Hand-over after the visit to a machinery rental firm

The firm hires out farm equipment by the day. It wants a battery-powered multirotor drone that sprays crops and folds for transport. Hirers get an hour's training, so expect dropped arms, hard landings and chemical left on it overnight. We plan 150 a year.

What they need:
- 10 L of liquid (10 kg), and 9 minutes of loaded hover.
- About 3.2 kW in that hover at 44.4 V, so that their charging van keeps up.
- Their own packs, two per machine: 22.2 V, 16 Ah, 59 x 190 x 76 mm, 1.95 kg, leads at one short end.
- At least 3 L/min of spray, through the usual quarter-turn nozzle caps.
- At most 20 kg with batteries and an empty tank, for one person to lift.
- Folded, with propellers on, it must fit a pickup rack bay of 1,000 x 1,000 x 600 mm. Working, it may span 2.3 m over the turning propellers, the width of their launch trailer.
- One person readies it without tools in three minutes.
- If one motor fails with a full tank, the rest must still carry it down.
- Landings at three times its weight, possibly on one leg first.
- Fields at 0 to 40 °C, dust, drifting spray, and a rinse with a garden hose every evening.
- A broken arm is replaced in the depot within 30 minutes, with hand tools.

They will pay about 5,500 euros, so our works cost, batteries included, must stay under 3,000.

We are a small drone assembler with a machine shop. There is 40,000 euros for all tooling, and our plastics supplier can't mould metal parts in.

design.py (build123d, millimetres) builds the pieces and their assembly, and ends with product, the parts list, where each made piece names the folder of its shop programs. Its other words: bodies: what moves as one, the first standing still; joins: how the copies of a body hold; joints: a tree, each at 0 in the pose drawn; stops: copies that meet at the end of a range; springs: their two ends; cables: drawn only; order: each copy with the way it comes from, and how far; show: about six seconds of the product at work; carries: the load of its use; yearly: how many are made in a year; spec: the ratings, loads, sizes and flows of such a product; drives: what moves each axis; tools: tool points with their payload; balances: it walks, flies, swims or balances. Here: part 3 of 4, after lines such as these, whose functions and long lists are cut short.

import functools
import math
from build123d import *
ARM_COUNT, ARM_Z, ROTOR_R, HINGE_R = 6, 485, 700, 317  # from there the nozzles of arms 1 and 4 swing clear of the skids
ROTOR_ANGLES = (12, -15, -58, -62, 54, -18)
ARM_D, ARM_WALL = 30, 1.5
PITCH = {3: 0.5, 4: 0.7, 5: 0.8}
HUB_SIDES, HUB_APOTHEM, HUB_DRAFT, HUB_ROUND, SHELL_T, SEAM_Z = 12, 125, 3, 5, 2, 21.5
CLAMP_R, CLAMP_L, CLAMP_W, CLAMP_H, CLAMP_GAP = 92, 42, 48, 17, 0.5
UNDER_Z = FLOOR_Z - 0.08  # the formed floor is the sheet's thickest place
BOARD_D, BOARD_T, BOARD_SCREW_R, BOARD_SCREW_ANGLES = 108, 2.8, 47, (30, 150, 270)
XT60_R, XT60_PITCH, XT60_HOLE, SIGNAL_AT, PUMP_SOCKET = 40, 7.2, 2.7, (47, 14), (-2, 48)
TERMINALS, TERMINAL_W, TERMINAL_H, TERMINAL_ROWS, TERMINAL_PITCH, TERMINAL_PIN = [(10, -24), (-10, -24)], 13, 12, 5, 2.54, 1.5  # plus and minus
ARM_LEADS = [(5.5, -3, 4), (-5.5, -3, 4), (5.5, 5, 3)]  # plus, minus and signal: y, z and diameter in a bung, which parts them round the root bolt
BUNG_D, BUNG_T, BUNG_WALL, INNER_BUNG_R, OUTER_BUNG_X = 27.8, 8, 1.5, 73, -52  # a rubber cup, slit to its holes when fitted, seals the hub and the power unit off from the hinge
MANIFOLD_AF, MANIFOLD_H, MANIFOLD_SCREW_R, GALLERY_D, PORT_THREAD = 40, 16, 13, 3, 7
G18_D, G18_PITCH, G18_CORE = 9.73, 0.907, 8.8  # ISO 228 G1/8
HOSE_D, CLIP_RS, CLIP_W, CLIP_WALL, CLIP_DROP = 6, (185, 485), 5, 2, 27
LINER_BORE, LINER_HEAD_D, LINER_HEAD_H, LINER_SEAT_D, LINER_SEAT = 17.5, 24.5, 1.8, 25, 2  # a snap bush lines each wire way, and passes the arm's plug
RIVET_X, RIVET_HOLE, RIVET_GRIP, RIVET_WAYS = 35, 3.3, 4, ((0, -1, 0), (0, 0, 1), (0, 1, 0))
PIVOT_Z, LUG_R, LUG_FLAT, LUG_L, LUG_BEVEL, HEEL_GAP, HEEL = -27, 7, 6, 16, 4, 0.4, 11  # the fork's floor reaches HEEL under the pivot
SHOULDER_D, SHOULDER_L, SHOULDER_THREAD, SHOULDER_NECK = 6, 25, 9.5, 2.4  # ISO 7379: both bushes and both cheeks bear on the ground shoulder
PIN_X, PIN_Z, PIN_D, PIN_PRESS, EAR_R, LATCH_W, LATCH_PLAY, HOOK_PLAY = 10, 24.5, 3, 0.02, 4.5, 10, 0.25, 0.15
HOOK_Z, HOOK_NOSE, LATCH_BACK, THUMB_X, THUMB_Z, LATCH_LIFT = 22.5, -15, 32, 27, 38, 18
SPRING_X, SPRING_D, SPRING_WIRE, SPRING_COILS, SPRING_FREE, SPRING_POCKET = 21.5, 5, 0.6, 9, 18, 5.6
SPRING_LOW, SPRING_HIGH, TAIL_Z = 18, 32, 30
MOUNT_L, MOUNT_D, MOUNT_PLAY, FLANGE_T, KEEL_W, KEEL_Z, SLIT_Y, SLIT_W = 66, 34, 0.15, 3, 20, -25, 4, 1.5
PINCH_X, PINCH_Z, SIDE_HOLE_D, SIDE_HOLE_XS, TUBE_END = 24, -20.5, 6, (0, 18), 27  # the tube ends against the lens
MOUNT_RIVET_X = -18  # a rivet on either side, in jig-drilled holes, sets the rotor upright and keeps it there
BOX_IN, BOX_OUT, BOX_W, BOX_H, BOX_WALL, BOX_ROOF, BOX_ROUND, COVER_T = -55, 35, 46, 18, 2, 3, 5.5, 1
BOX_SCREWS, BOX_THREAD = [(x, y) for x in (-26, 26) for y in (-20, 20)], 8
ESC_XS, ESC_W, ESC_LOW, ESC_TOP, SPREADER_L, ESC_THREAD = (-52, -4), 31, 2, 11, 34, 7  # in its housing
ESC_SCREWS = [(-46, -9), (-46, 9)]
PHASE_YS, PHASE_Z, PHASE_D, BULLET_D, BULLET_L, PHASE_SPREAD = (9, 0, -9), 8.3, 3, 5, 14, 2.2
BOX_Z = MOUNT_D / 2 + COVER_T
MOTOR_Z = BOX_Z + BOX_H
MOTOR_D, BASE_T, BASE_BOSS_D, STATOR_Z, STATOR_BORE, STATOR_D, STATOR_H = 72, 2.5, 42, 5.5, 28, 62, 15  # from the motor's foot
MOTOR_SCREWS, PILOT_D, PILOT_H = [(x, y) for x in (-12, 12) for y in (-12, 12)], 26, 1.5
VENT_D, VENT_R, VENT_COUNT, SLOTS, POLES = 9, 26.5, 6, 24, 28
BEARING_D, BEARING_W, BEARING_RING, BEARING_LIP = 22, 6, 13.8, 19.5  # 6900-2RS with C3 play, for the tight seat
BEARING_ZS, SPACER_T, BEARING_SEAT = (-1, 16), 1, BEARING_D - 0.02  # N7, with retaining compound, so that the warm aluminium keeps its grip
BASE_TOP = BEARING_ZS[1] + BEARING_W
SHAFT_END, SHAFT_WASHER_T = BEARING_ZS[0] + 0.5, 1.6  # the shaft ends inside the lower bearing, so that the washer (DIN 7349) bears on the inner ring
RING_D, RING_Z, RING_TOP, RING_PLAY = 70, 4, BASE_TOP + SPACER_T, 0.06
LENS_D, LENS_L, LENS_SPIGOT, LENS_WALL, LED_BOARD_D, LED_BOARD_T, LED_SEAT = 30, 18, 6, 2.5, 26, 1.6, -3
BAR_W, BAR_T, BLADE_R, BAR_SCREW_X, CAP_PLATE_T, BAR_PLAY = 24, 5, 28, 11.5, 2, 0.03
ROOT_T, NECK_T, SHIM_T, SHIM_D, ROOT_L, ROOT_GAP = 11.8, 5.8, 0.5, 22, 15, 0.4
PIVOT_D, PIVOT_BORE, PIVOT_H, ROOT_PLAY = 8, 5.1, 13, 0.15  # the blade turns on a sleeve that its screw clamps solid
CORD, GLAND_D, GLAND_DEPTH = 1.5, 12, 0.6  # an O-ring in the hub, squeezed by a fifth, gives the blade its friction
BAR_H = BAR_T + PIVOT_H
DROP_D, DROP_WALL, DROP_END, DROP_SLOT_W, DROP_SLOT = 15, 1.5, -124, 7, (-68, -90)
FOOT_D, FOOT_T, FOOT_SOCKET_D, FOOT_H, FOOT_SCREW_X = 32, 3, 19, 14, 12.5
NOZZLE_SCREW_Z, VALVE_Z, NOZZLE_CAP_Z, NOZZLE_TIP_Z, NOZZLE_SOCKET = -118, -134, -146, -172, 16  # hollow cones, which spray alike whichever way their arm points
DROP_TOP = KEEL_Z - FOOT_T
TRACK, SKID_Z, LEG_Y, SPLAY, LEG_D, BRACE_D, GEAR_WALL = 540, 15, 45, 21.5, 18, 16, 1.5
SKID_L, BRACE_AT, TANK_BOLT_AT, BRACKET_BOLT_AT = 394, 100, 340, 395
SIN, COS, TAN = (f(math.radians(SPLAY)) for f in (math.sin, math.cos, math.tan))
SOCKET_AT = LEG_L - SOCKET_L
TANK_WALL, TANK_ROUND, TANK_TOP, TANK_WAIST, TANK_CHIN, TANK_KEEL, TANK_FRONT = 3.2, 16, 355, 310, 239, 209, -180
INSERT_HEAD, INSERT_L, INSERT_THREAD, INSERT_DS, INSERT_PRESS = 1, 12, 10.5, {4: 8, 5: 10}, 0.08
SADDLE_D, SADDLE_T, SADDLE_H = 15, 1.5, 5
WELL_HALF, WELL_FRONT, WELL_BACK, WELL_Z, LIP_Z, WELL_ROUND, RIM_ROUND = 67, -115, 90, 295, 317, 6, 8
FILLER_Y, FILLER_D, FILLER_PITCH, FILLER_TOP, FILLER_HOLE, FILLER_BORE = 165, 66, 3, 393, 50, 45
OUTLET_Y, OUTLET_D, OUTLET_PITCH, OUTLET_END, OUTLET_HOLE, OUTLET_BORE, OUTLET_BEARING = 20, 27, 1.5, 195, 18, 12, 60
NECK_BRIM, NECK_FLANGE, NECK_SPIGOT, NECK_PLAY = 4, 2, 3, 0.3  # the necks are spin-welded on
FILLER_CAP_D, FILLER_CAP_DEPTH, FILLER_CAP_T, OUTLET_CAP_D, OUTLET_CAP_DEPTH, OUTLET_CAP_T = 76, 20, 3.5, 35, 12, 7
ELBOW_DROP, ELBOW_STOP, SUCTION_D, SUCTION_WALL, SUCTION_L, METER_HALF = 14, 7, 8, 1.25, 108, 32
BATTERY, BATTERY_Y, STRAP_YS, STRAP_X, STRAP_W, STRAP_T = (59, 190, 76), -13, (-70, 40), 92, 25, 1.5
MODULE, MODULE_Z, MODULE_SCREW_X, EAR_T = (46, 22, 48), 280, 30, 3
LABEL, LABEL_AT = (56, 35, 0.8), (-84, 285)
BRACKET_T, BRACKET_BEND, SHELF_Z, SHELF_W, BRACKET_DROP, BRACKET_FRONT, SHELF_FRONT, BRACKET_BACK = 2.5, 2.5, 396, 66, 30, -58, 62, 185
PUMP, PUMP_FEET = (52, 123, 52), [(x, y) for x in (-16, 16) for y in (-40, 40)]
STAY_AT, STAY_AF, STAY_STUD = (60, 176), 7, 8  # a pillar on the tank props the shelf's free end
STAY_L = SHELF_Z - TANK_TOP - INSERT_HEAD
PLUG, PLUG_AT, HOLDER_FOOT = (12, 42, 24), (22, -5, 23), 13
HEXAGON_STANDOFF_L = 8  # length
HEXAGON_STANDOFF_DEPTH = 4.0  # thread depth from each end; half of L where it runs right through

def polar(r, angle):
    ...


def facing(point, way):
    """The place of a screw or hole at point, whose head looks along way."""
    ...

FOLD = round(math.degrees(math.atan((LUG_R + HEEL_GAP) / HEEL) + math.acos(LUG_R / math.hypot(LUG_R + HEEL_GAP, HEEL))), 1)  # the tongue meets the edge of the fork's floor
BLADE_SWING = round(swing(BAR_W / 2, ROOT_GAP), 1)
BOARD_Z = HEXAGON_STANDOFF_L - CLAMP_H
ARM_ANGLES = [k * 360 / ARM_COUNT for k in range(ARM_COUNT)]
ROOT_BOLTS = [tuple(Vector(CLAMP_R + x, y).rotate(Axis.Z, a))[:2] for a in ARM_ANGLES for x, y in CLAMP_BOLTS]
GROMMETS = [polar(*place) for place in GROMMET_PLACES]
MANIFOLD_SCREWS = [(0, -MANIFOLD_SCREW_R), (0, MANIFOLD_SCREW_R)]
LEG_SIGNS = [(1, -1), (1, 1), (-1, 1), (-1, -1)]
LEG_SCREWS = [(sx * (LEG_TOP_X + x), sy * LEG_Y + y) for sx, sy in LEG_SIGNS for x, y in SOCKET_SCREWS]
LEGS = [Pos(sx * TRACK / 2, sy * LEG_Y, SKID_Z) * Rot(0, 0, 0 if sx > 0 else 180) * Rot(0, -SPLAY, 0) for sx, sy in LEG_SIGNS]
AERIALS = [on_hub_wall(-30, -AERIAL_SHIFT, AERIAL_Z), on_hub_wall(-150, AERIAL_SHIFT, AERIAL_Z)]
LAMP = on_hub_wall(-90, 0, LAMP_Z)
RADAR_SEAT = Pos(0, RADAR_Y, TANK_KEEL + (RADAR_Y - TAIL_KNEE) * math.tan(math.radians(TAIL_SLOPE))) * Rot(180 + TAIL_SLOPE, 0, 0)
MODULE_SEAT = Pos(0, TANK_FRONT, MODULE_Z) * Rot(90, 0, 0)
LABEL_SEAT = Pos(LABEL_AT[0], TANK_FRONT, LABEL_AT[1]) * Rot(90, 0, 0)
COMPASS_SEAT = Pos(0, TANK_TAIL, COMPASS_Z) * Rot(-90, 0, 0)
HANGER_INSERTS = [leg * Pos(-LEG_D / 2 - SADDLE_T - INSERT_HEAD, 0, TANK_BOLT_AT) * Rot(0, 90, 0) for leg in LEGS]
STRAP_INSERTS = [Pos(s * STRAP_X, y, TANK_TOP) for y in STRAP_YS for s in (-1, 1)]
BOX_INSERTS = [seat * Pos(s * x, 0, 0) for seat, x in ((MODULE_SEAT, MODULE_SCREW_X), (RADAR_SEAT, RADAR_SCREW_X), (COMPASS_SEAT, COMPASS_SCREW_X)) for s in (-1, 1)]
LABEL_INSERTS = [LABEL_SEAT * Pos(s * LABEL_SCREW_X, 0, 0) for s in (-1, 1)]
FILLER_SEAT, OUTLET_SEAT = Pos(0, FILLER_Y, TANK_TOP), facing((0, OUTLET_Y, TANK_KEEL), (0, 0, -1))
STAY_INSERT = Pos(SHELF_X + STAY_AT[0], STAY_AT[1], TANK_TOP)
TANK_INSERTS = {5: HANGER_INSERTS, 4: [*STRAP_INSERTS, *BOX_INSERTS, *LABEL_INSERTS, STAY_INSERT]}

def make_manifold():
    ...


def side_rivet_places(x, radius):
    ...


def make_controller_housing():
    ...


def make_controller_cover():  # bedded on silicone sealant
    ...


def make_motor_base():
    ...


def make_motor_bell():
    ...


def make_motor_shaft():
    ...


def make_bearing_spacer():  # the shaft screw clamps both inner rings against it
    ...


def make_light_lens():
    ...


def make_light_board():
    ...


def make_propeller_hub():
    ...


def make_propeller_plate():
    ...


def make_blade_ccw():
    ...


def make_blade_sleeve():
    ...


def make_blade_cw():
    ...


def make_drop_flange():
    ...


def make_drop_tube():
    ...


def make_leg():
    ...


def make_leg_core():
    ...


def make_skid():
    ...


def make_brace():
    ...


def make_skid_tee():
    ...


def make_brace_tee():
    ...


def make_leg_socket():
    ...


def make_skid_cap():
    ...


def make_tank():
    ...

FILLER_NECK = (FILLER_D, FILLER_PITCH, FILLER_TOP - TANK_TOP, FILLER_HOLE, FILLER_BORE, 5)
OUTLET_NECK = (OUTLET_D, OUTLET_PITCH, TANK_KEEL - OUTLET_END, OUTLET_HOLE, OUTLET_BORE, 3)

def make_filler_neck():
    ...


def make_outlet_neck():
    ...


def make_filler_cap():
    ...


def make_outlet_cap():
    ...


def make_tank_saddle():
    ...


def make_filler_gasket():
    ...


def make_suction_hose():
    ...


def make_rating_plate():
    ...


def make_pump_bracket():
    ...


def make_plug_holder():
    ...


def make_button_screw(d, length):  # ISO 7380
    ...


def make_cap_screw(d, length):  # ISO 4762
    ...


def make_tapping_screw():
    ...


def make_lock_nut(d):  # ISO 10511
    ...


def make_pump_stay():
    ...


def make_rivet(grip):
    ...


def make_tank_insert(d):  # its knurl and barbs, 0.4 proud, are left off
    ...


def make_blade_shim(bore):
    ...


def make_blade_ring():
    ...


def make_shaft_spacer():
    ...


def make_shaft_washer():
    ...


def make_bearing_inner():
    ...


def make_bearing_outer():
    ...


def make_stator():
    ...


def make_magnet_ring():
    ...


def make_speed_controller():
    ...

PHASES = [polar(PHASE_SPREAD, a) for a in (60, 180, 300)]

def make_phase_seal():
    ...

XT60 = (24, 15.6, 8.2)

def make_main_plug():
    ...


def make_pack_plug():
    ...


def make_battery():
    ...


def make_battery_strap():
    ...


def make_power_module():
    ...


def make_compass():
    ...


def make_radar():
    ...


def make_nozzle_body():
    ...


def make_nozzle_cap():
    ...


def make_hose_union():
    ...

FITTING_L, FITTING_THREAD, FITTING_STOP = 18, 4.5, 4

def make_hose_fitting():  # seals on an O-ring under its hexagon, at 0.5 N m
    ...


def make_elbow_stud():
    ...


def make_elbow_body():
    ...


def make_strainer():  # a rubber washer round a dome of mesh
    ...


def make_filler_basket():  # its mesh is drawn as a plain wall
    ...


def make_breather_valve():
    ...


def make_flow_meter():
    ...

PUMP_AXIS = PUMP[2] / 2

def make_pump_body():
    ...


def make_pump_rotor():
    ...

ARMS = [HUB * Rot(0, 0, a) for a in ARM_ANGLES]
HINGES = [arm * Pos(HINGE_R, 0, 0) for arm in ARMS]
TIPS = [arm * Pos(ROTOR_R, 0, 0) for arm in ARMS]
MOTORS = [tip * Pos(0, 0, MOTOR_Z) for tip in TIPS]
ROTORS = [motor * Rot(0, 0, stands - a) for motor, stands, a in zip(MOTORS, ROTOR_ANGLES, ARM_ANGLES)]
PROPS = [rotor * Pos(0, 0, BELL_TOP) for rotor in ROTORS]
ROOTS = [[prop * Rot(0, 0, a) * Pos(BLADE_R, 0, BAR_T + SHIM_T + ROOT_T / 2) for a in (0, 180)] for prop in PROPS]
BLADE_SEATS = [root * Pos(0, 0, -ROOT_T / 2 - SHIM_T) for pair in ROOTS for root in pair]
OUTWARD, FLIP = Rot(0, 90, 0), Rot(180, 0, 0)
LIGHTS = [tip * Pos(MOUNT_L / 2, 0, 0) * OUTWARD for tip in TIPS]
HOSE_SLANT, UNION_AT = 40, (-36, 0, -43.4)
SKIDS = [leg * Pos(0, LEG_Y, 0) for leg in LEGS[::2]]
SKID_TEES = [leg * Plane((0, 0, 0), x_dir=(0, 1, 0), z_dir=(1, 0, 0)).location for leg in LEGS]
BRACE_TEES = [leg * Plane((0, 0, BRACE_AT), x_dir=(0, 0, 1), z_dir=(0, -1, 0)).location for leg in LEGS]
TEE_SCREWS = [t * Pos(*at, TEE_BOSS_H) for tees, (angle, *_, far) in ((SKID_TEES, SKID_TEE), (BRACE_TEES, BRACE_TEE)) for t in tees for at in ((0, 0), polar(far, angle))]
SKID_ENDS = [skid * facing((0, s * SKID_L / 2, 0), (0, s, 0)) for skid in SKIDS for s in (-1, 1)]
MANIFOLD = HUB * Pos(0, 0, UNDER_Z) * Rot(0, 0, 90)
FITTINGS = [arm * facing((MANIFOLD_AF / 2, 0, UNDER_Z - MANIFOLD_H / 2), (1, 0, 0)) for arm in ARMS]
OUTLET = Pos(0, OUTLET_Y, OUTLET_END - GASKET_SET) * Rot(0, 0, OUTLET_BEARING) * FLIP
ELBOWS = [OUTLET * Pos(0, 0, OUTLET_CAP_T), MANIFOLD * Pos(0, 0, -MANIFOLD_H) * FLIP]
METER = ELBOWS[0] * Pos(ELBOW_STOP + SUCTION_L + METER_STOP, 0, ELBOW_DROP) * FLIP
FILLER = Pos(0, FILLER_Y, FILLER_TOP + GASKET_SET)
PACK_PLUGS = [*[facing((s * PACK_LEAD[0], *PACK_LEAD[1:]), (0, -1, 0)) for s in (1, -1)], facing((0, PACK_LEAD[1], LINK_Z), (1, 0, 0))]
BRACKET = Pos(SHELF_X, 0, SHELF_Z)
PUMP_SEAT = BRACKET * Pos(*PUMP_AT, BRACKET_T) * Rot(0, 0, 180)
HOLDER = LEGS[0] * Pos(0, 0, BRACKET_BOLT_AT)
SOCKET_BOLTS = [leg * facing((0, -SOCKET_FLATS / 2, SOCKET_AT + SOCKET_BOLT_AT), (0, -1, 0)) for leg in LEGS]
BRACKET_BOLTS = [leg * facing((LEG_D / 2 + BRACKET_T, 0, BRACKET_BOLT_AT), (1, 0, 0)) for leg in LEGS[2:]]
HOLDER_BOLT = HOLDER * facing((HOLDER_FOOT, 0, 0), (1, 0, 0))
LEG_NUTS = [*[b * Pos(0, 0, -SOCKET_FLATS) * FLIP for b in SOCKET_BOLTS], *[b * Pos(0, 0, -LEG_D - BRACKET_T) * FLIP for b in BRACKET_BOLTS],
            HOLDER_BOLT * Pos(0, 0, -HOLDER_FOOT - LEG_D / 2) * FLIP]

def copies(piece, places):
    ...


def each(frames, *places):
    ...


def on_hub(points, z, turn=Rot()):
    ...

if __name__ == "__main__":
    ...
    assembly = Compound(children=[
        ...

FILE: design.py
        *copies(make_rivet((MOUNT_D - ARM_D) / 2 + ARM_WALL), each(TIPS, *side_rivet_places(MOUNT_RIVET_X, MOUNT_D / 2))),  # Mount rivet
        *copies(make_cap_screw(4, 16), each(TIPS, *[facing((s * PINCH_X, KEEL_W / 2, PINCH_Z), (0, 1, 0)) for s in (-1, 1)])),  # Pinch screw
        *copies(make_controller_cover(), each(TIPS, Pos(0, 0, MOUNT_D / 2))),  # Controller cover
        *copies(make_controller_housing(), each(TIPS, Pos(0, 0, BOX_Z))),  # Controller housing
        *copies(make_speed_controller(), each(TIPS, Pos(0, 0, BOX_Z))),  # Speed controller
        *copies(make_button_screw(3, 8), each(MOTORS, *[Pos(x, y) for x, y in ESC_SCREWS])),  # Controller screw
        *copies(make_phase_seal(), each(MOTORS, Pos(VENT_R, 0, 0))),  # Phase seal
        *copies(make_cap_screw(3, 10), each(TIPS, *[Pos(x, y, MOUNT_D / 2 - FLANGE_T) * FLIP for x, y in BOX_SCREWS])),  # Housing screw
        *copies(make_motor_base(), MOTORS),  # Motor base
        *copies(make_button_screw(4, 8), each(MOTORS, *[Pos(x, y, -BOX_ROOF) * FLIP for x, y in MOTOR_SCREWS])),  # Motor screw
        *copies(make_stator(), each(MOTORS, Pos(0, 0, STATOR_Z))),  # Stator
        *copies(make_bearing_outer(), each(MOTORS, *[Pos(0, 0, z) for z in BEARING_ZS])),  # Bearing outer ring
        *copies(make_bearing_inner(), each(MOTORS, *[Pos(0, 0, z) for z in BEARING_ZS])),  # Bearing inner ring
        *copies(make_motor_shaft(), ROTORS),  # Motor shaft
        *copies(make_bearing_spacer(), each(ROTORS, Pos(0, 0, BEARING_ZS[0] + BEARING_W))),  # Bearing spacer
        *copies(make_shaft_spacer(), each(ROTORS, Pos(0, 0, BASE_TOP))),  # Shaft spacer
        *copies(make_shaft_washer(), each(ROTORS, Pos(0, 0, BEARING_ZS[0]) * FLIP)),  # Shaft washer
        *copies(make_button_screw(4, 10), each(ROTORS, Pos(0, 0, BEARING_ZS[0] - SHAFT_WASHER_T) * FLIP)),  # Shaft screw
        *copies(make_motor_bell(), ROTORS),  # Motor bell
        *copies(make_magnet_ring(), each(ROTORS, Pos(0, 0, RING_Z))),  # Magnet ring
        *copies(make_light_lens(), LIGHTS),  # Light lens
        *copies(make_light_board(), each(LIGHTS, Pos(0, 0, LED_SEAT - LED_BOARD_T))),  # Light board
        # propellers
        *copies(make_propeller_hub(), PROPS),  # Propeller hub
        *copies(make_propeller_plate(), each(PROPS, Pos(0, 0, BAR_H))),  # Propeller plate
        *copies(make_button_screw(4, 25), each(PROPS, *[Pos(s * BAR_SCREW_X, 0, BAR_H + CAP_PLATE_T) for s in (-1, 1)])),  # Hub screw
        *copies(make_blade_cw(), sum(ROOTS[::2], [])),  # Blade CW
        *copies(make_blade_ccw(), sum(ROOTS[1::2], [])),  # Blade CCW
        *copies(make_blade_shim(GLAND_D), BLADE_SEATS),  # Blade washer
        *copies(make_blade_shim(PIVOT_D), each(BLADE_SEATS, Pos(0, 0, PIVOT_H - SHIM_T))),  # Blade shim
        *copies(make_blade_sleeve(), each(BLADE_SEATS, Pos(0, 0, -GLAND_DEPTH))),  # Blade sleeve
        *copies(make_blade_ring(), each(BLADE_SEATS, Pos(0, 0, (SHIM_T - GLAND_DEPTH) / 2))),  # Blade ring
        *copies(make_button_screw(5, 20), each(BLADE_SEATS, Pos(0, 0, PIVOT_H + CAP_PLATE_T))),  # Blade screw
        # nozzles
        *copies(make_drop_flange(), each(TIPS, Pos(0, 0, KEEL_Z))),  # Drop flange
        *copies(make_cap_screw(3, 10), each(TIPS, *[Pos(s * FOOT_SCREW_X, 0, DROP_TOP) * FLIP for s in (-1, 1)])),  # Flange screw
        *copies(make_drop_tube(), each(TIPS, Pos(0, 0, DROP_END))),  # Drop tube
        *copies(make_nozzle_body(), each(TIPS, Pos(0, 0, DROP_END))),  # Nozzle body
        *copies(make_nozzle_cap(), each(TIPS, Pos(0, 0, NOZZLE_CAP_Z))),  # Nozzle cap
        *copies(make_button_screw(3, 6), each(TIPS, facing((0, 12, NOZZLE_SCREW_Z), (0, 1, 0)))),  # Nozzle screw
        *copies(make_hose_union(), each(TIPS, Pos(UNION_AT) * Rot(0, -HOSE_SLANT, 0))),  # Hose union
        # landing gear
        *copies(make_leg(), LEGS),  # Leg
        *copies(make_leg_core(), LEGS),  # Leg core
        *copies(make_leg_socket(), each(LEGS, Pos(0, 0, SOCKET_AT))),  # Leg socket
        *copies(make_button_screw(5, 12), on_hub(LEG_SCREWS, -CLAMP_H)),  # Socket screw
        *copies(make_button_screw(4, 30), [*SOCKET_BOLTS, HOLDER_BOLT]),  # Leg bolt
        *copies(make_lock_nut(4), LEG_NUTS),  # Leg nut
        *copies(make_skid(), SKIDS),  # Skid
        *copies(make_skid_cap(), SKID_ENDS),  # Skid cap
        *copies(make_skid_tee(), SKID_TEES),  # Skid tee
        *copies(make_brace(), [Pos(0, s * LEG_Y, SKID_Z + BRACE_AT * COS) for s in (-1, 1)]),  # Brace
        *copies(make_brace_tee(), BRACE_TEES),  # Brace tee
        *copies(make_tapping_screw(), TEE_SCREWS),  # Tee screw
        # tank, batteries and pump
        Pos() * make_tank(),  # Tank-1
        *copies(make_tank_insert(5), HANGER_INSERTS),  # Hanger insert
        *copies(make_button_screw(5, 30), each(HANGER_INSERTS, Pos(0, 0, INSERT_HEAD + SADDLE_T + LEG_D))),  # Tank bolt
        *copies(make_tank_saddle(), each(HANGER_INSERTS, Pos(0, 0, INSERT_HEAD))),  # Tank saddle
        *copies(make_tank_insert(4), TANK_INSERTS[4]),  # Tank insert
        *copies(make_button_screw(4, 12), each(STRAP_INSERTS, Pos(0, 0, INSERT_HEAD + STRAP_T)) + each(BOX_INSERTS, Pos(0, 0, INSERT_HEAD + EAR_T))),  # Insert screw
        FILLER_SEAT * make_filler_neck(),  # Filler neck-1

        Pos(0, FILLER_Y, FILLER_TOP) * make_filler_basket(),  # Filler basket-1
        OUTLET_SEAT * make_outlet_neck(),  # Outlet neck-1
        FILLER * make_filler_cap(),  # Filler cap-1
        FILLER * Pos(0, 0, FILLER_CAP_T) * make_breather_valve(),  # Breather valve-1
        FILLER * FLIP * make_filler_gasket(),  # Filler gasket-1
        OUTLET * make_outlet_cap(),  # Outlet cap-1
        OUTLET * FLIP * make_strainer(),  # Strainer-1
        *copies(make_elbow_stud(), ELBOWS),  # Elbow stud
        *copies(make_elbow_body(), ELBOWS),  # Elbow body
        ELBOWS[0] * Pos(ELBOW_STOP, 0, ELBOW_DROP) * OUTWARD * make_suction_hose(),  # Suction hose-1
        METER * make_flow_meter(),  # Flow meter-1
        LABEL_SEAT * Pos(0, 0, INSERT_HEAD) * make_rating_plate(),  # Rating plate-1
        *copies(make_button_screw(4, 10), each(LABEL_INSERTS, Pos(0, 0, INSERT_HEAD + LABEL[2]))),  # Plate screw
        MODULE_SEAT * Pos(0, 0, INSERT_HEAD) * make_power_module(),  # Power module-1
        RADAR_SEAT * Pos(0, 0, INSERT_HEAD) * make_radar(),  # Radar-1
        COMPASS_SEAT * Pos(0, 0, INSERT_HEAD) * make_compass(),  # Compass-1
        *copies(make_battery(), [Pos(s * (BATTERY[0] + 1) / 2, BATTERY_Y, WELL_Z) for s in (-1, 1)]),  # Battery
        *copies(make_pack_plug(), PACK_PLUGS),  # Pack plug
        *copies(make_battery_strap(), [Pos(0, y, TANK_TOP + INSERT_HEAD) for y in STRAP_YS]),  # Battery strap
        BRACKET * make_pump_bracket(),  # Pump bracket-1
        *copies(make_button_screw(4, 30), BRACKET_BOLTS),  # Bracket bolt
        STAY_INSERT * Pos(0, 0, INSERT_HEAD) * make_pump_stay(),  # Pump stay-1
        BRACKET * Pos(*STAY_AT, BRACKET_T) * make_button_screw(4, 10),  # Stay screw-1
        PUMP_SEAT * make_pump_body(),  # Pump body-1
        PUMP_SEAT * Pos(0, 0, PUMP_AXIS) * make_pump_rotor(),  # Pump rotor-1
        *copies(make_button_screw(4, 10), each([PUMP_SEAT], *[Pos(x, y, -BRACKET_T) * FLIP for x, y in PUMP_FEET])),  # Pump screw
        MANIFOLD * make_manifold(),  # Manifold-1
        *copies(make_button_screw(4, 12), on_hub(MANIFOLD_SCREWS, -CLAMP_H)),  # Manifold screw
        *copies(make_hose_fitting(), FITTINGS),  # Hose fitting
        HOLDER * make_plug_holder(),  # Plug holder-1
        HOLDER * Pos(PLUG_AT) * make_main_plug(),  # Main plug-1
    ])


# ---------------------------------------------------------------- product

def made(name, material, finish, **more):
    return name, {"folder": name.lower().replace(" ", "_"), "material": material, "finish": finish, **more}


def bought(name, what, finish=None, material=None, grams=None, **more):
    return name, {"bought": what, **{k: v for k, v in (("finish", finish), ("material", material), ("grams", grams)) if v}, **more}


def thread(male, d, pitch, start, end):
    return {"male": male, "d": d, "pitch": pitch, "from": list(start), "to": list(end)}


AL, AL_HARD, NYLON = "aluminium 6061-T6", "aluminium 7075-T6", "PA6-GF30"
BLACK, SILVER, STEEL, DARK_STEEL, WHITE, MILKY = "black anodised", "aluminium", "stainless steel", "blackened steel", "white plastic", "#e4e6e0 plastic"
A2 = "stainless steel A2"  # the black screws stand in the spray too
MOTOR_KIT = "frameless outrunner motor 6215, 180 KV, 24 slots, 28 poles, 48 V, 30 A rated, 60 A peak"
PUMP_UNIT = "diaphragm pump with brushless motor, controller and bypass valve set to 3.5 bar, 48 V 60 W, 5 L/min, IP67"
NOZZLE_UNIT = "hollow-cone spray nozzle 80-015 with 100 mesh tip strainer, anti-drip valve, quarter-turn cap and 6 mm push-in inlet"
ELBOW_UNIT = "swivel push-in elbow G1/8 for 8 mm tube, 10 bar"
PIECES = dict([
    made("Lower plate", AL_HARD, BLACK), made("Upper plate", AL_HARD, BLACK), made("Controller plate", AL_HARD, BLACK),
    made("Hub tub", "ASA", WHITE), made("Canopy", "ASA", WHITE), made("Canopy seal", "foam", "white rubber"),
    made("Post", AL, SILVER), made("Root clamp", AL, BLACK), made("Distribution board", "FR4", "green"), made("Manifold", "acetal (POM)", "black plastic"),
    made("Inner tube", AL_HARD, BLACK), made("Outer tube", AL_HARD, BLACK), made("Arm collar", "rubber EPDM", "black rubber"), made("Hose clip", "TPU", "black plastic"),
    made("Inner hinge", AL, BLACK), made("Outer hinge", AL, BLACK), made("Latch", AL_HARD, BLACK), made("Latch spring", "stainless steel 304", STEEL),
    made("Motor mount", AL, SILVER), made("Controller cover", "aluminium 5052-H32", SILVER), made("Controller housing", AL, SILVER),
    made("Motor base", AL, SILVER), made("Motor bell", AL, SILVER), made("Motor shaft", "stainless steel 303", STEEL),
    made("Light lens", "PC", "#35e08c plastic"), made("Light board", "FR4", "white"),
    made("Propeller hub", AL_HARD, SILVER), made("Propeller plate", AL_HARD, BLACK), made("Blade CW", NYLON, "black plastic"), made("Blade CCW", NYLON, "black plastic"),
    made("Blade sleeve", "stainless steel 303", STEEL), made("Drop flange", AL, BLACK), made("Drop tube", AL, BLACK),
    made("Leg", AL, BLACK), made("Leg core", AL, SILVER), made("Leg socket", AL, BLACK), made("Skid", AL, BLACK), made("Brace", AL, BLACK),
    made("Skid cap", "rubber EPDM", "black rubber"), made("Skid tee", NYLON, "black plastic"), made("Brace tee", "PA12", "black plastic"),
    made("Tank", "HDPE", MILKY),
    *[made(name, "HDPE", MILKY, threads=[thread(True, d, pitch, (0, 0, height), (0, 0, NECK_FLANGE + relief))])
      for name, (d, pitch, height, _, _, relief) in (("Filler neck", FILLER_NECK), ("Outlet neck", OUTLET_NECK))],
    made("Filler cap", "acetal (POM)", WHITE, threads=[thread(False, FILLER_D, FILLER_PITCH, (0, 0, -FILLER_CAP_DEPTH), (0, 0, -5))]),
    made("Outlet cap", "acetal (POM)", WHITE, threads=[thread(False, OUTLET_D, OUTLET_PITCH, (0, 0, -OUTLET_CAP_DEPTH), (0, 0, -3)), thread(False, G18_D, G18_PITCH, (0, 0, OUTLET_CAP_T), (0, 0, 0))]),
    made("Filler gasket", "rubber EPDM", "black rubber"), made("Suction hose", "TPU", "clear", tube=SUCTION_D),
    made("Rating plate", "aluminium 5052-H32", BLACK), made("Pump bracket", "aluminium 5052-H32", BLACK), made("Plug holder", "PA12", "black plastic"),
    made("Tank saddle", "PA12", "black plastic"), made("Lead bung", "rubber EPDM", "black rubber"), made("Bearing spacer", AL, SILVER),
    *[bought(name, size, finish, A2 if finish == DARK_STEEL else None) for name, size, finish in (
        ("Post screw", "ISO7380 M3x12", STEEL), ("Canopy screw", "ISO7380 M3x8", STEEL), ("Root bolt", "ISO4762 M4x45", STEEL), ("Root nut", "ISO10511 M4", STEEL),
        ("Standoff screw", "ISO7380 M3x8", STEEL), ("Blade ring", "ORING 8x1.5", "black rubber"),
        ("Board screw", "ISO7380 M3x6", STEEL), ("Terminal screw", "ISO7380 M5x8", STEEL), ("Pivot nut", "ISO7040 M5", DARK_STEEL), ("Latch pin", "ISO2338 3x16", STEEL),
        ("Pinch screw", "ISO4762 M4x16", DARK_STEEL), ("Housing screw", "ISO4762 M3x10", DARK_STEEL), ("Motor screw", "ISO7380 M4x8", STEEL), ("Shaft screw", "ISO7380 M4x10", STEEL),
        ("Bearing outer ring", "BEARING 6900", STEEL), ("Bearing inner ring", "BEARING 6900", STEEL), ("Hub screw", "ISO7380 M4x25", STEEL), ("Blade screw", "ISO7380 M5x20", DARK_STEEL),
        ("Flange screw", "ISO4762 M3x10", DARK_STEEL), ("Nozzle screw", "ISO7380 M3x6", STEEL), ("Socket screw", "ISO7380 M5x12", STEEL), ("Leg bolt", "ISO7380 M4x30", STEEL),
        ("Leg nut", "ISO10511 M4", STEEL), ("Tee screw", "TAPPING 3.5x9.5", STEEL), ("Tank bolt", "ISO7380 M5x30", STEEL), ("Insert screw", "ISO7380 M4x12", STEEL),
        ("Bracket bolt", "ISO7380 M4x30", STEEL), ("Pump screw", "ISO7380 M4x10", STEEL), ("Manifold screw", "ISO7380 M4x12", STEEL), ("Plate screw", "ISO7380 M4x10", DARK_STEEL),
        ("Controller screw", "ISO7380 M3x8", DARK_STEEL), ("Stay screw", "ISO7380 M4x10", STEEL))],
    bought("Pivot bolt", "shoulder screw 6 x 25, M5, ISO 7379, stainless", DARK_STEEL, A2, 9.3, threads=[thread(True, 5, 0.8, *[(0, 0, -SHOULDER_L - z) for z in (SHOULDER_NECK, SHOULDER_THREAD)])]),
    bought("Pump stay", "hexagon pillar M4 x 40, male-female, stud 8, aluminium", BLACK, "aluminium", 4.5,
           threads=[thread(True, 4, 0.7, (0, 0, 0), (0, 0, -STAY_STUD)), thread(False, 4, 0.7, (0, 0, STAY_L), (0, 0, STAY_L - INSERT_THREAD))]),
    bought("Board standoff", "hexagon standoff M3 x 8, female-female, 5.5 across flats, brass", "brass", "brass", 1.41,
           threads=[thread(False, 3, 0.5, (0, 0, end), (0, 0, HEXAGON_STANDOFF_DEPTH)) for end in (0, HEXAGON_STANDOFF_L)]),
    bought("Canopy standoff", "hexagon pillar M3 x 18, male-female, stud 10", "brass", "brass", 3.8, threads=[thread(True, 3, 0.5, (0, 0, 0), (0, 0, -10)), thread(False, 3, 0.5, (0, 0, 18), (0, 0, 9))]),
    *[bought(name, "closed rubber grommet for a 20 mm hole, 20 x 15, 2 mm panel", "black rubber", "rubber", 2.2, flexible=True) for name in ("Power grommet", "Data grommet")],
    bought("Lead liner", "nylon snap bush for a 22 mm hole, bore 17.5, 5 mm panel", "black plastic", "pa66", 1.5),
    bought("Phase seal", "neutral-cure silicone sealant", "black rubber", "silicone", 0.2),
    bought("Cable tie", "cable tie 3.6 x 140, nylon, 180 N", "black plastic", "pa66", 0.71, flexible=True),
    bought("Hinge rivet", "blind rivet 3.2 x 8, dome, aluminium, grip 3.5 to 5", SILVER, "aluminium", 0.4, set=True),
    bought("Mount rivet", "blind rivet 3.2 x 8, dome, aluminium, black, grip 3.5 to 5", BLACK, "aluminium", 0.4, set=True),
    bought("Pivot bush", "flanged composite bush 6 x 8 x 6, flange 12, 250 MPa at rest", STEEL, "stainless steel strip with sintered bronze and PTFE lining", 1.5),
    bought("Blade shim", "nylon shim washer 8 x 22 x 0.5", "black plastic", "PA6", 0.19), bought("Blade washer", "nylon shim washer 12 x 22 x 0.5", "black plastic", "PA6", 0.15),
    bought("Shaft spacer", "shim ring DIN988 10 x 16 x 1", STEEL, "stainless steel", 1),
    bought("Shaft washer", "thick washer DIN7349 M4, 12 x 1.6, zinc steel", "zinc steel", "mild steel", 1.24),
    *[bought(name, f"blind heat-set insert M{d} for polyethylene, knurled and barbed, stainless", STEEL, "stainless steel", grams,
             threads=[thread(False, d, PITCH[d], (0, 0, INSERT_HEAD), (0, 0, -INSERT_THREAD))])
      for name, d, grams in (("Hanger insert", 5, 6.2), ("Tank insert", 4, 4))],
    bought("Stator", MOTOR_KIT, "copper", "copper on silicon steel", 175), bought("Magnet ring", MOTOR_KIT, DARK_STEEL, "steel ring with neodymium magnets", 88),
    bought("Speed controller", "potted brushless speed controller, field-oriented, 12S, 80 A, with current limit, bullet sockets and 12 V light output", "black plastic", "epoxy-potted board", 45,
           threads=[thread(False, 3, 0.5, (x, y, BOX_H - BOX_ROOF), (x, y, BOX_H - BOX_ROOF - ESC_THREAD)) for x, y in ESC_SCREWS]),
    bought("Flight controller", "crop-spraying flight controller with gyros and barometer, on damping tape, 5 V 2 W", BLACK, "aluminium", 56),
    bought("Satellite unit", "satellite receiver, 5 V 0.5 W", "black plastic", "ABS", 18), bought("Compass", "three-axis compass, potted, 5 V 0.1 W, IP67", "black plastic", "ABS", 10),
    bought("Receiver", "radio receiver with telemetry, 2.4 GHz, two aerials, 5 V 1 W", "black plastic", "ABS", 14),
    bought("Aerial socket", "SMA bulkhead socket with pigtail", "brass", "brass", 3, threads=[thread(True, 6.35, 0.706, (0, 0, -SHELL_T), (0, 0, 7))]),
    bought("Aerial", "angled whip aerial 2.4 GHz, SMA", "black plastic", "TPE", 7, threads=[thread(False, 6.35, 0.706, (0, 0, 0), (0, 0, 8))]),
    bought("Status lamp", "snap-in panel LED indicator 8 mm, green, 5 V 0.1 W", "#35e08c plastic", "PC", 1.5),
    bought("Arm plug", "XT60 board socket with its plug, 60 A", "yellow plastic", "PA6", 7),
    bought("Power terminal", "press-fit power terminal M5, 25 pins, 250 A, tinned brass", "tin", "brass", 16, threads=[thread(False, 5, 0.8, (0, 0, TERMINAL_H), (0, 0, TERMINAL_H - 9))]),
    bought("Cable lug", "sleeved crimp ring lug 10 mm2, M5, tinned copper", "tin", "copper", 3.5),
    bought("Main plug", "QS9 anti-spark connector pair, 160 A, 350 A peak", "orange plastic", "PA6", 40),  # both halves as one piece
    bought("Pack plug", "AS150 single-pole connector pair, 150 A, 300 A peak", "black plastic", "PA6", 14),  # both halves as one piece, with the lead running through
    bought("Battery", "lithium polymer pack 6S 22.2 V 16 Ah 25C, with protection board and thermistor", "#26262a plastic", "lithium polymer cells", 1950),
    bought("Battery strap", "webbing battery strap 25 mm with cam buckle and eyelets", "black fabric", "fabric", 14),
    bought("Power module", "power module 12S, with 400 A current sensor, 200 A 58 V slow fuse and 5 V 3 A supply, IP67", "black plastic", "ABS", 75),
    bought("Radar", "terrain radar 24 GHz, 5 V 2 W, IP67", "black plastic", "ABS", 40),
    bought("Nozzle body", NOZZLE_UNIT, "black plastic", "PP", 20, threads=[thread(False, 3, 0.5, (0, 12, NOZZLE_SCREW_Z - DROP_END), (0, 7.6, NOZZLE_SCREW_Z - DROP_END))]),
    bought("Nozzle cap", NOZZLE_UNIT, "#0f7a4a plastic", "acetal", 6),
    bought("Hose union", "straight push-in union for 6 mm tube", "black plastic", "PBT", 4),  # its collets hold two lengths of hose, drawn as one
    bought("Breather valve", "duckbill and umbrella vent and safety valve for a 6 mm hole: air in at 5 mbar, out at 50 mbar", "white rubber", "silicone", 0.3),
    bought("Hose fitting", "miniature push-in fitting M5, 6 mm tube, straight, with sealing ring, 10 bar", "nickel", "brass", 6, threads=[thread(True, 5, 0.8, (0, 0, 0), (0, 0, -FITTING_THREAD))]),
    bought("Filler basket", "tank filler strainer basket 44 x 70, 80 mesh", WHITE, "PP", 8),
    bought("Elbow stud", ELBOW_UNIT, "brass", "brass", 7, threads=[thread(True, G18_D, G18_PITCH, (0, 0, 0), (0, 0, -5.5))]), bought("Elbow body", ELBOW_UNIT, "black plastic", "PBT", 5),
    bought("Strainer", "rubber hose washer 27 mm with 50 mesh strainer", "black rubber", "rubber EPDM", 2),
    bought("Flow meter", "turbine flow meter 0.3 to 6 L/min for 8 mm tube, 5 V 0.1 W", "black plastic", "acetal", 28),
    bought("Pump body", PUMP_UNIT, "black plastic", "PA6-GF30", 318, threads=[thread(False, 4, 0.7, (x, y, 0), (x, y, 9)) for x, y in PUMP_FEET]),
    bought("Pump rotor", PUMP_UNIT, "steel", "steel", 70),
])


def named(piece, k=0, per=1):
    """The copies of a piece on arm (or leg) k, where each has per of them."""
    return [f"{piece}-{k * per + i + 1}" for i in range(per)]


def one(piece, k=0):
    return f"{piece}-{k + 1}"


def spot(frame, *point):
    return [round(v, 3) for v in (frame * Pos(*point)).position]


def way(frame, *direction):
    return [round(v, 5) for v in (frame * Pos(*direction)).position - frame.position]


def put(what, frame, direction, travel):
    return {"put": [what] if isinstance(what, str) else what, "from": way(frame, *direction), "travel": travel}


def group(name, first, *steps):
    return {"group": name, "steps": [{"put": [first] if isinstance(first, str) else first}, *steps]}


WORLD, X, Y, Z, NX, NY, NZ = Pos(), (1, 0, 0), (0, 1, 0), (0, 0, 1), (-1, 0, 0), (0, -1, 0), (0, 0, -1)
SIX = range(ARM_COUNT)
ARM_PIECES = {"Outer hinge": 1, "Pivot bush": 2, "Latch pin": 1, "Latch spring": 1, "Outer tube": 1, "Motor mount": 1, "Pinch screw": 2, "Controller cover": 1, "Controller housing": 1,
              "Speed controller": 1, "Housing screw": 4, "Motor base": 1, "Motor screw": 4, "Stator": 1, "Bearing outer ring": 2, "Light lens": 1, "Light board": 1,
              "Drop flange": 1, "Flange screw": 2, "Drop tube": 1, "Nozzle body": 1, "Nozzle cap": 1, "Nozzle screw": 1, "Hose union": 1, "Mount rivet": 2, "Controller screw": 2, "Phase seal": 1}
ROTOR_PIECES = {"Motor bell": 1, "Magnet ring": 1, "Motor shaft": 1, "Bearing inner ring": 2, "Shaft spacer": 1, "Shaft washer": 1, "Shaft screw": 1, "Propeller hub": 1, "Propeller plate": 1,
                "Hub screw": 2, "Bearing spacer": 1, "Blade washer": 2, "Blade shim": 2, "Blade sleeve": 2, "Blade ring": 2, "Blade screw": 2}
BLADES = [named("Blade CCW" if k % 2 else "Blade CW", k // 2, 2) for k in SIX]
ACROSS = [(a - stands) % 180 - 90 for a, stands in zip(ARM_ANGLES, ROTOR_ANGLES)]  # the turn that sets a propeller across its arm
TUCKED = [[90 if math.sin(math.radians(stands + turn - a + half)) > 0 else -90 for half in (0, 180)] for a, stands, turn in zip(ARM_ANGLES, ROTOR_ANGLES, ACROSS)]
GROMMET_COPIES, INSERT_COPIES = ["Power grommet-1", "Data grommet-1"], named("Hanger insert", 0, len(TANK_INSERTS[5])) + named("Tank insert", 0, len(TANK_INSERTS[4]))

BODIES, JOINTS, STOPS, SPRINGS, DRIVES = {"frame": ["Lower plate-1"]}, [], [], [], []
# Every screw that has no lock nut and goes into metal is fitted with medium thread locker
JOINS = [["Canopy seal-1", "Upper plate-1", "glue"], ["Filler neck-1", "Tank-1", "weld"], ["Outlet neck-1", "Tank-1", "weld"],
         ["Flight controller-1", "Controller plate-1", "glue"], ["Satellite unit-1", "Upper plate-1", "glue"], ["Receiver-1", "Upper plate-1", "glue"],  # foam tape, which peels off
         ["Main plug-1", "Plug holder-1", "glue"],  # only the hub's half is bonded, and the other pulls out
         ["Suction hose-1", "Elbow body-1", "press"], ["Suction hose-1", "Flow meter-1", "press"],  # push-in collets, which let go by their ring
         *[[one("Elbow body", i), one("Elbow stud", i), "press"] for i in (0, 1)],  # captive swivels as sold
         ["Status lamp-1", "Hub tub-1", "snap"], ["Breather valve-1", "Filler cap-1", "snap"], *[[c, "Hub tub-1", "snap"] for c in GROMMET_COPIES],
         *[[c, "Distribution board-1", "press"] for c in named("Power terminal", 0, 2)],
         *[[c, "Distribution board-1", "solder"] for c in named("Arm plug", 0, ARM_COUNT)],  # only the socket, and its plug pulls out
         *[[c, "Tank-1", "press"] for c in INSERT_COPIES],
         *[[c, "Tank-1", "rests"] for c in named("Battery", 0, 2)],  # under two straps that their buckles draw tight
         *[[one("Skid cap", i), one("Skid", i // 2), "press"] for i in range(4)]]
for k in SIX:
    arm, latch, rotor, fold, hinge = f"arm {k + 1}", f"latch {k + 1}", f"rotor {k + 1}", f"fold {k + 1}", HINGES[k]
    rivets, clips, liners, bungs = named("Hinge rivet", k, 6), named("Hose clip", k, 2), named("Lead liner", k, 2), named("Lead bung", k, 2)
    BODIES[arm] = [c for piece, n in ARM_PIECES.items() for c in named(piece, k, n)] + rivets[3:] + clips[1:] + liners[1:] + bungs[1:]
    BODIES[latch] = named("Latch", k)
    BODIES[rotor] = [c for piece, n in ROTOR_PIECES.items() for c in named(piece, k, n)]
    JOINS += [[one(a, k), one(b, k), how] for a, b, how in (
        ("Inner tube", "Inner hinge", "glue"), ("Outer tube", "Outer hinge", "glue"), ("Arm collar", "Inner tube", "press"), ("Latch pin", "Outer hinge", "press"),
        ("Motor mount", "Outer tube", "clamp"), ("Phase seal", "Controller housing", "glue"), ("Stator", "Motor base", "glue"), ("Magnet ring", "Motor bell", "glue"),
        ("Motor shaft", "Motor bell", "press"), ("Light lens", "Motor mount", "glue"), ("Light board", "Light lens", "glue"), ("Drop tube", "Drop flange", "glue"))]
    # The bushes and the bearings' inner rings are drawn at their nominal size; their own tolerances make the fit
    JOINS += [[c, one(host, k), "press"] for piece, host in (("Pivot bush", "Outer hinge"), ("Bearing outer ring", "Motor base"), ("Bearing inner ring", "Motor shaft")) for c in named(piece, k, 2)]
    JOINS += [[pair[i], one(f"{half} {host}", k), how] for pair, host, how in ((clips, "tube", "press"), (bungs, "tube", "press"), (liners, "hinge", "snap")) for i, half in enumerate(("Inner", "Outer"))]
    JOINTS += [{"name": fold, "type": "hinge", "on": "frame", "moves": arm, "at": spot(hinge, 0, 0, PIVOT_Z), "axis": way(hinge, *Y), "range": [0, FOLD],
                "after": {latch: LATCH_LIFT, rotor: ACROSS[k]}, "holds_by": [one("Latch", k), one("Inner hinge", k)]},
               {"name": latch, "type": "hinge", "on": arm, "moves": latch, "at": spot(hinge, PIN_X, 0, PIN_Z), "axis": way(hinge, *Y), "range": [0, LATCH_LIFT]},
               {"name": rotor, "type": "hinge", "on": arm, "moves": rotor, "at": spot(MOTORS[k], 0, 0, BEARING_ZS[1]), "axis": Z}]
    STOPS += [{"joint": fold, "at": at, "between": [one("Outer hinge", k), one("Inner hinge", k)]} for at in (0, FOLD)]
    STOPS += [{"joint": latch, "at": at, "between": [one("Latch", k), one("Outer hinge", k)]} for at in (0, LATCH_LIFT)]
    SPRINGS += [{"copy": one("Latch spring", k), "from": [arm, spot(hinge, SPRING_X, 0, SPRING_LOW)], "to": [latch, spot(hinge, SPRING_X, 0, SPRING_HIGH)]}]
    DRIVES += [{"joint": rotor, "by": [one("Stator", k), one("Magnet ring", k)], "rated": 1.5, "peak": 3, "speed": 6500 * 6}]
    for i, blade in enumerate(BLADES[k]):
        name = f"blade {k + 1}{'ab'[i]}"
        BODIES[name] = [blade]
        JOINTS += [{"name": name, "type": "hinge", "on": rotor, "moves": name, "at": spot(ROOTS[k][i], 0, 0, 0), "axis": Z, "range": [-BLADE_SWING, BLADE_SWING],
                    "holds_by": [one("Blade ring", 2 * k + i), blade]}]
        STOPS += [{"joint": name, "at": s * BLADE_SWING, "between": [blade, one("Propeller hub", k)]} for s in (-1, 1)]
BODIES["pump"] = ["Pump rotor-1"]
JOINTS += [{"name": "pump", "type": "hinge", "on": "frame", "moves": "pump", "at": spot(PUMP_SEAT, 0, 0, PUMP_AXIS), "axis": Y}]
DRIVES += [{"joint": "pump", "by": ["Pump body-1", "Pump rotor-1"], "rated": 0.19, "peak": 0.4, "speed": 3000 * 6}]


def leg_frame(name, brace, legs):
    steps = []
    for i in legs:
        leg, screws = LEGS[i], named("Tee screw", 4 + i, 2)
        steps += [put(one("Brace tee", i), WORLD, (LEG_SIGNS[i][0], 0, 0), 35), put(one("Leg", i), leg, NZ, 400), put(screws, leg, NY, 15),
                  put(one("Skid tee", i), leg, NZ, 35), put(one("Tee screw", 2 * i + 1), leg, X, 15), put(one("Leg core", i), leg, Z, 135), put(one("Leg socket", i), leg, Z, 40),
                  put(one("Leg bolt", i), leg, NY, 35), put(one("Leg nut", i), leg, Y, 10)]
    return group(name, brace, *steps)


def whole_arm(k):
    """An arm is built and wired on the bench: its plug is drawn through cover, mount, tubes and liners while the hinge is still apart."""
    arm, n = ARMS[k], k + 1
    outers, inners, bushes, liners, bungs = (named(piece, k, 2) for piece in ("Bearing outer ring", "Bearing inner ring", "Pivot bush", "Lead liner", "Lead bung"))
    return [group(f"bell {n}", one("Motor bell", k), put(one("Motor shaft", k), arm, Z, 40), put(one("Magnet ring", k), arm, NZ, 25)),
            group(f"light {n}", one("Light lens", k), put(one("Light board", k), arm, NX, 10)),
            group(f"nozzle {n}", [one("Nozzle body", k), one("Nozzle cap", k)], put(one("Drop tube", k), arm, Z, 25), put(one("Nozzle screw", k), arm, Y, 10)),
            group(f"power unit {n}", one("Motor base", k), put([outers[0], inners[0]], arm, NZ, 12), put(one("Bearing spacer", k), arm, Z, 22), put([outers[1], inners[1]], arm, Z, 12),
                  put(one("Stator", k), arm, Z, 25), put(one("Shaft spacer", k), arm, Z, 6), put(f"@bell {n}", arm, Z, 35), put(one("Shaft washer", k), arm, NZ, 6), put(one("Shaft screw", k), arm, NZ, 14),
                  put(one("Controller housing", k), arm, NZ, 25), put(named("Motor screw", k, 4), arm, NZ, 28), {"put": [one("Phase seal", k)], "in_place": "poured"},
                  put(one("Speed controller", k), arm, NZ, 22), put(named("Controller screw", k, 2), arm, Z, 12), put(one("Controller cover", k), arm, NZ, 6),
                  put(one("Motor mount", k), arm, NZ, 10), put(named("Housing screw", k, 4), arm, NZ, 45), put(one("Drop flange", k), arm, NZ, 10),
                  put(named("Flange screw", k, 2), arm, NZ, 25), put(f"@nozzle {n}", arm, NZ, 20), put(f"@light {n}", arm, X, 12)),
            group(f"outer arm {n}", one("Outer hinge", k), put(bushes[0], arm, NY, 20), put(bushes[1], arm, Y, 20), put(liners[1], arm, NX, 12), put(one("Outer tube", k), arm, X, 45),
                  *[put(c, arm, w, 12) for c, w in zip(named("Hinge rivet", 2 * k + 1, 3), RIVET_WAYS)], put(one("Hose clip", 2 * k + 1), arm, X, 250), put(bungs[1], arm, X, 85),
                  put(f"@power unit {n}", arm, X, 90), *[put(c, arm, w, 12) for c, w in zip(named("Mount rivet", k, 2), (NY, Y))], put(named("Pinch screw", k, 2), arm, Y, 30)),
            group(f"arm {n}", one("Inner tube", k), put(one("Arm collar", k), arm, NX, 70), put(one("Hose clip", 2 * k), arm, X, 130), put(one("Inner hinge", k), arm, X, 45),
                  *[put(c, arm, w, 12) for c, w in zip(named("Hinge rivet", 2 * k, 3), RIVET_WAYS)], put(liners[0], arm, X, 12),
                  put(f"@outer arm {n}", arm, X, 20), put(one("Pivot bolt", k), arm, NY, 40), put(one("Pivot nut", k), arm, Y, 15),
                  put(one("Latch spring", k), arm, Z, 20), put(one("Latch", k), arm, Z, 20), put(one("Latch pin", k), arm, Y, 25), put(bungs[0], arm, NX, 14)),
            put(f"@arm {n}", arm, X, 65), put(one("Hose union", k), arm, Y, 30)]


def propeller(k):
    return [group(f"propeller {k + 1}", one("Propeller hub", k), *[put(named(piece, k, 2), WORLD, Z, 16) for piece in ("Blade sleeve", "Blade ring", "Blade washer")], put(BLADES[k], WORLD, Z, 20),
                  put(named("Blade shim", k, 2), WORLD, Z, 6), put(one("Propeller plate", k), WORLD, Z, 6), put(named("Blade screw", k, 2), WORLD, Z, 25)),
            put(f"@propeller {k + 1}", WORLD, Z, 20), put(named("Hub screw", k, 2), WORLD, Z, 30)]


ORDER = [
    leg_frame("front legs", "Brace-1", (0, 3)), leg_frame("rear legs", "Brace-2", (1, 2)),
    {"put": ["@front legs"]}, put(named("Skid", 0, 2), WORLD, NY, 270), put("@rear legs", WORLD, Y, 180),
    *[put([one("Tee screw", 2 * i), one("Tee screw", 2 * i + 2)], LEGS[i], X, 15) for i in (0, 2)],
    *[put(one("Skid cap", i), end, Z, 45) for i, end in enumerate(SKID_ENDS)],
    group("manifold", "Manifold-1", *[put(one("Hose fitting", k), ARMS[k], X, 10) for k in SIX], put(["Elbow stud-2", "Elbow body-2"], WORLD, NZ, 10)),
    group("hub floor", "Hub tub-1", put(GROMMET_COPIES, WORLD, Z, 8), put("Lower plate-1", WORLD, Z, 50),
          put(named("Board standoff", 0, 3), WORLD, Z, 45), put(named("Standoff screw", 0, 3), WORLD, NZ, 12),
          put(named("Post", 0, 4), WORLD, Z, 45), put(named("Post screw", 0, 4), WORLD, NZ, 16), put("@manifold", WORLD, NZ, 10), put(named("Manifold screw", 0, 2), WORLD, Z, 55),
          put("Status lamp-1", LAMP, Z, 12), *[step for i, a in enumerate(AERIALS) for step in (put(one("Aerial socket", i), a, NZ, 12), put(one("Aerial", i), a, Z, 12))]),
    put("@hub floor", WORLD, Z, 50), put(named("Socket screw", 0, 8), WORLD, Z, 55), {"put": named("Cable tie", 0, 2), "in_place": "tied"},
    group("board", "Distribution board-1", put(named("Power terminal", 0, 2), WORLD, Z, 10), put(named("Arm plug", 0, ARM_COUNT), WORLD, Z, 10)),
    put("@board", WORLD, Z, 45), put(named("Board screw", 0, 3), WORLD, Z, 40), put(named("Cable lug", 0, 2), WORLD, Z, 30), put(named("Terminal screw", 0, 2), WORLD, Z, 30),
    # The arms lie on stands and are plugged in while the hub is open
    put([one("Root clamp", 2 * k) for k in SIX], WORLD, Z, 45), *[step for k in SIX for step in whole_arm(k)], put([one("Root clamp", 2 * k + 1) for k in SIX], WORLD, Z, 25),
    group("deck", "Upper plate-1", put(["Canopy seal-1", "Satellite unit-1", "Receiver-1"], WORLD, Z, 12)),
    put("@deck", WORLD, Z, 20), put(named("Root bolt", 0, len(ROOT_BOLTS)), WORLD, NZ, 50), put(named("Root nut", 0, len(ROOT_BOLTS)), WORLD, Z, 15),
    group("pump", "Pump bracket-1", put(["Pump body-1", "Pump rotor-1"], WORLD, Z, 10), put(named("Pump screw", 0, 4), WORLD, NZ, 15)),
    put("@pump", WORLD, NX, 90), put(named("Bracket bolt", 0, 2), LEGS[2], X, 35), put(["Leg nut-5", "Leg nut-6"], LEGS[2], NX, 10),
    group("plug", "Plug holder-1", put("Main plug-1", WORLD, NY, 40)), put("@plug", HOLDER, X, 15), put("Leg bolt-5", HOLDER, X, 45), put("Leg nut-7", HOLDER, NX, 10),
    group("tank", "Tank-1", *[put(c, place, Z, 15) for c, place in zip(INSERT_COPIES, TANK_INSERTS[5] + TANK_INSERTS[4])],
          put("Filler neck-1", WORLD, Z, 8), put("Outlet neck-1", WORLD, NZ, 8), put("Pump stay-1", WORLD, Z, 12),
          put(["Rating plate-1", "Power module-1"], WORLD, NY, 10), put(named("Insert screw", 2, 2) + named("Plate screw", 0, 2), WORLD, NY, 30),
          put("Compass-1", WORLD, Y, 10), put(named("Insert screw", 4, 2), WORLD, Y, 25),
          put("Radar-1", RADAR_SEAT, Z, 10), put(named("Insert screw", 3, 2), RADAR_SEAT, Z, 25), put("Strainer-1", WORLD, NZ, 20), put("Outlet cap-1", WORLD, NZ, 20),
          put(["Elbow stud-1", "Elbow body-1"], WORLD, NZ, 10), put("Suction hose-1", ELBOWS[0], X, 25), put("Flow meter-1", ELBOWS[0], X, 25),
          put("Filler basket-1", WORLD, Z, 75), put("Filler gasket-1", WORLD, Z, 6), put("Filler cap-1", WORLD, Z, 28), put("Breather valve-1", WORLD, Z, 12), put(named("Battery", 0, 2), WORLD, Z, 70),
          put(named("Battery strap", 0, 2), WORLD, Z, 25), put(named("Insert screw", 0, 4), WORLD, Z, 30)),
    put("@tank", WORLD, NY, 450), *[{"put": [one("Tank saddle", i)], "path": [way(leg, 0, 0, -130), way(leg, -6, 0, 0), [0, LEG_SIGNS[i][1] * 260, 0]]} for i, leg in enumerate(LEGS)],
    *[put(named("Tank bolt", i // 2, 2), LEGS[i], X, 40) for i in (0, 2)], put("Stay screw-1", WORLD, Z, 15),
    # The last lead is in, so the hatch is covered
    put("Controller plate-1", WORLD, Z, 15), put([*named("Canopy standoff", 0, 4), "Flight controller-1"], WORLD, Z, 25),
    put(named("Pack plug", 0, 3), WORLD, NY, 300), put("Canopy-1", WORLD, Z, 30), put(named("Canopy screw", 0, 4), WORLD, Z, 12),
    *[step for k in SIX for step in propeller(k)],
]


def cable(d, finish, *legs):
    """legs: (body, frame, points); a point is x, y, z and its heading."""
    return {"d": d, "finish": finish, "through": [[body, spot(frame, *p[:3]), way(frame, *p[3])] for body, frame, points in legs for p in points]}


# Electrics.
# 44.4 V (50.4 V full): two 6S 16 Ah 25C packs in series, good for 400 A. The craft draws 72 A in a loaded hover, 100 A at rated torque, and 280 A at peak,
#   which the flight controller allows for 10 s. Three plugs free the packs. 8 AWG runs through the power module (400 A sensor, 200 A slow fuse)
#   and the anti-spark main plug to two bolted lugs on the distribution board, which is laid out for the peak. The fuse carries the peak and clears only
#   a short circuit; the sensor and the controllers' current limits keep the lasting current under the plugs' 150 A.
#   There is no stop button: the radio disarms the controllers, and the main plug cuts every drive.
# Each rotor: 44 N at 3,500 rpm and 1.2 N m in hover, with 23 A in its windings; 100 N at 5,350 rpm and 2.8 N m; 3 N m, 57 A in the windings and 46 A from the board at most.
#   An 80 A controller lies under the motor, on a 12 AWG pair from an XT60 plug, and a three-core lead for throttle and feedback;
#   the stator's three leads plug into it. There are no brakes or encoders. The controller's 12 V output feeds the tip light, 60 mA.
# Pump: 44.4 V, 2.5 A at most behind a 3 A slow fuse, which is its socket's rating, and its speed signal, on a three-core lead from the board. Six nozzles give 3.5 L/min at 3 bar.
# 5 V, 3 A from the power module: flight controller, and through it receiver, satellite unit, compass, status lamp, radar and flow meter.
RED, JET, CLEAR_HOSE = "red rubber", "black rubber", "#e8e8e4 plastic"
WIRE_Z, SLANT = BOARD_Z + BOARD_T + XT60[2] / 2, (math.sin(math.radians(HOSE_SLANT)), 0, -math.cos(math.radians(HOSE_SLANT)))
# At the fold the leads run in a slit conduit, which is taped to them: it is stiff enough to push them back through the liners as the arm is raised
CONDUIT_D, CONDUIT_XS, BUNDLE = 13, (-35, 70), [(2.1, -1.2), (-2.1, -1.2), (0, 1.9)]
SLACK_X, SLACK_R, SLACK_PITCH, SLACK_TURNS = 100, 8, 64, 3  # each lead lies in a loose coil in the outer tube, 52 longer than straight; folding takes 43
ESC_LEADS, LIGHT_LEAD, LEAD_BEND = [(4.5, 4.2), (-4.5, 4.2), (0, 3.6)], (-8.5, 3.5), 12  # y and z on the controller's end face


def slack(phase):
    lean = 2 * math.pi * SLACK_R / SLACK_PITCH
    return [(HINGE_R + SLACK_X + SLACK_PITCH * k / 4, *polar(SLACK_R, phase + 90 * k), (1, *polar(lean, phase + 90 * (k + 1)))) for k in range(4 * SLACK_TURNS + 1)]


def through_fold(k, y, z):
    """Along the conduit, from the inner tube into the outer."""
    return ("frame", HINGES[k], [(x, y, z, X) for x in (CONDUIT_XS[0], -LINER_SEAT)]), (f"arm {k + 1}", HINGES[k], [(x, y, z, X) for x in (LINER_SEAT, CONDUIT_XS[1])])


def arm_lead(k, i, finish, *from_board):
    (y, z, d), (end_y, end_z), arm = ARM_LEADS[i], ESC_LEADS[i], f"arm {k + 1}"
    end_z, face = BOX_Z + end_z, ESC_XS[1]
    return cable(d, finish, ("frame", ARMS[k], [*from_board, (INNER_BUNG_R, y, z, X), (CLAMP_R + 10, y, z, X)]), *through_fold(k, *BUNDLE[i]), (arm, ARMS[k], slack((330, 210, 90)[i])),
                 (arm, TIPS[k], [(OUTER_BUNG_X, y, z, X), (OUTER_BUNG_X + BUNG_T, y, z, X), (face, end_y, end_z - 2 * LEAD_BEND, X), (face + LEAD_BEND, end_y, end_z - LEAD_BEND, Z), (face, end_y, end_z, NX)]))


CABLES = []

for k in SIX:
    arm, hub, tip = f"arm {k + 1}", ARMS[k], TIPS[k]
    CABLES += [*[arm_lead(k, i, finish, (XT60_R + XT60[0] - 3, s * XT60_PITCH / 2, WIRE_Z, X)) for i, (s, finish) in enumerate(((1, RED), (-1, JET)))],
               arm_lead(k, 2, JET, (*SIGNAL_AT, BOARD_Z + BOARD_T, Z), (SIGNAL_AT[0] + 11, SIGNAL_AT[1] - 4, 4, (1, -0.45, 0.2))),
               cable(CONDUIT_D, "black plastic", *through_fold(k, 0, 0)),
               cable(2, JET, (arm, tip, [(ESC_XS[1], LIGHT_LEAD[0], BOX_Z + LIGHT_LEAD[1], X), (7, LIGHT_LEAD[0], 12, NZ), (21, 1, 0, (1, 0.4, 0)), (MOUNT_L / 2 + LED_SEAT - LED_BOARD_T, 3, 0, X)])),
               *[cable(PHASE_D, JET, (arm, tip, [(ESC_XS[1] + BULLET_L, socket_y, BOX_Z + PHASE_Z, X), (VENT_R + x - 0.6, y, MOTOR_Z - BOX_ROOF, (0.55, 0, 1)), (VENT_R + x + 0.6, y, MOTOR_Z + STATOR_Z - 2, (-0.1, 0, 1))]))
                 for socket_y, (x, y) in zip(PHASE_YS, PHASES)],
               cable(HOSE_D, CLEAR_HOSE, ("frame", hub, [(MANIFOLD_AF / 2 + FITTING_L, 0, UNDER_Z - MANIFOLD_H / 2, X), (HUB_APOTHEM, 0, -28.5, X), (CLIP_RS[0], 0, -CLIP_DROP, X), (CLIP_RS[0] + 15, 0, -CLIP_DROP, X)]),
                     ("frame", hub, [(HINGE_R - 45, 0, -43, (1, 0, -0.15))]), (arm, hub, [(HINGE_R + 60, 0, -42, (1, 0, 0.15)), (CLIP_RS[1] - 15, 0, -CLIP_DROP, X), (CLIP_RS[1] + 15, 0, -CLIP_DROP, X)]),
                     (arm, tip, [(-72, 0, -22, X), (*(Vector(UNION_AT) - Vector(SLANT) * 15), SLANT), (*(Vector(UNION_AT) + Vector(SLANT) * 15), SLANT), (-7, 0, -78, SLANT), (0, 0, -97, NZ), (0, 0, DROP_END + NOZZLE_SOCKET, NZ)]))]
PACK_FRONT, MODULE_Y, MODULE_TOP = BATTERY_Y - BATTERY[1] / 2, TANK_FRONT - INSERT_HEAD - MODULE[1] / 2, MODULE_Z + MODULE[2] / 2
PLUG_SEAT, (POWER_X, POWER_Y), (DATA_X, DATA_Y) = HOLDER * Pos(PLUG_AT), *GROMMETS
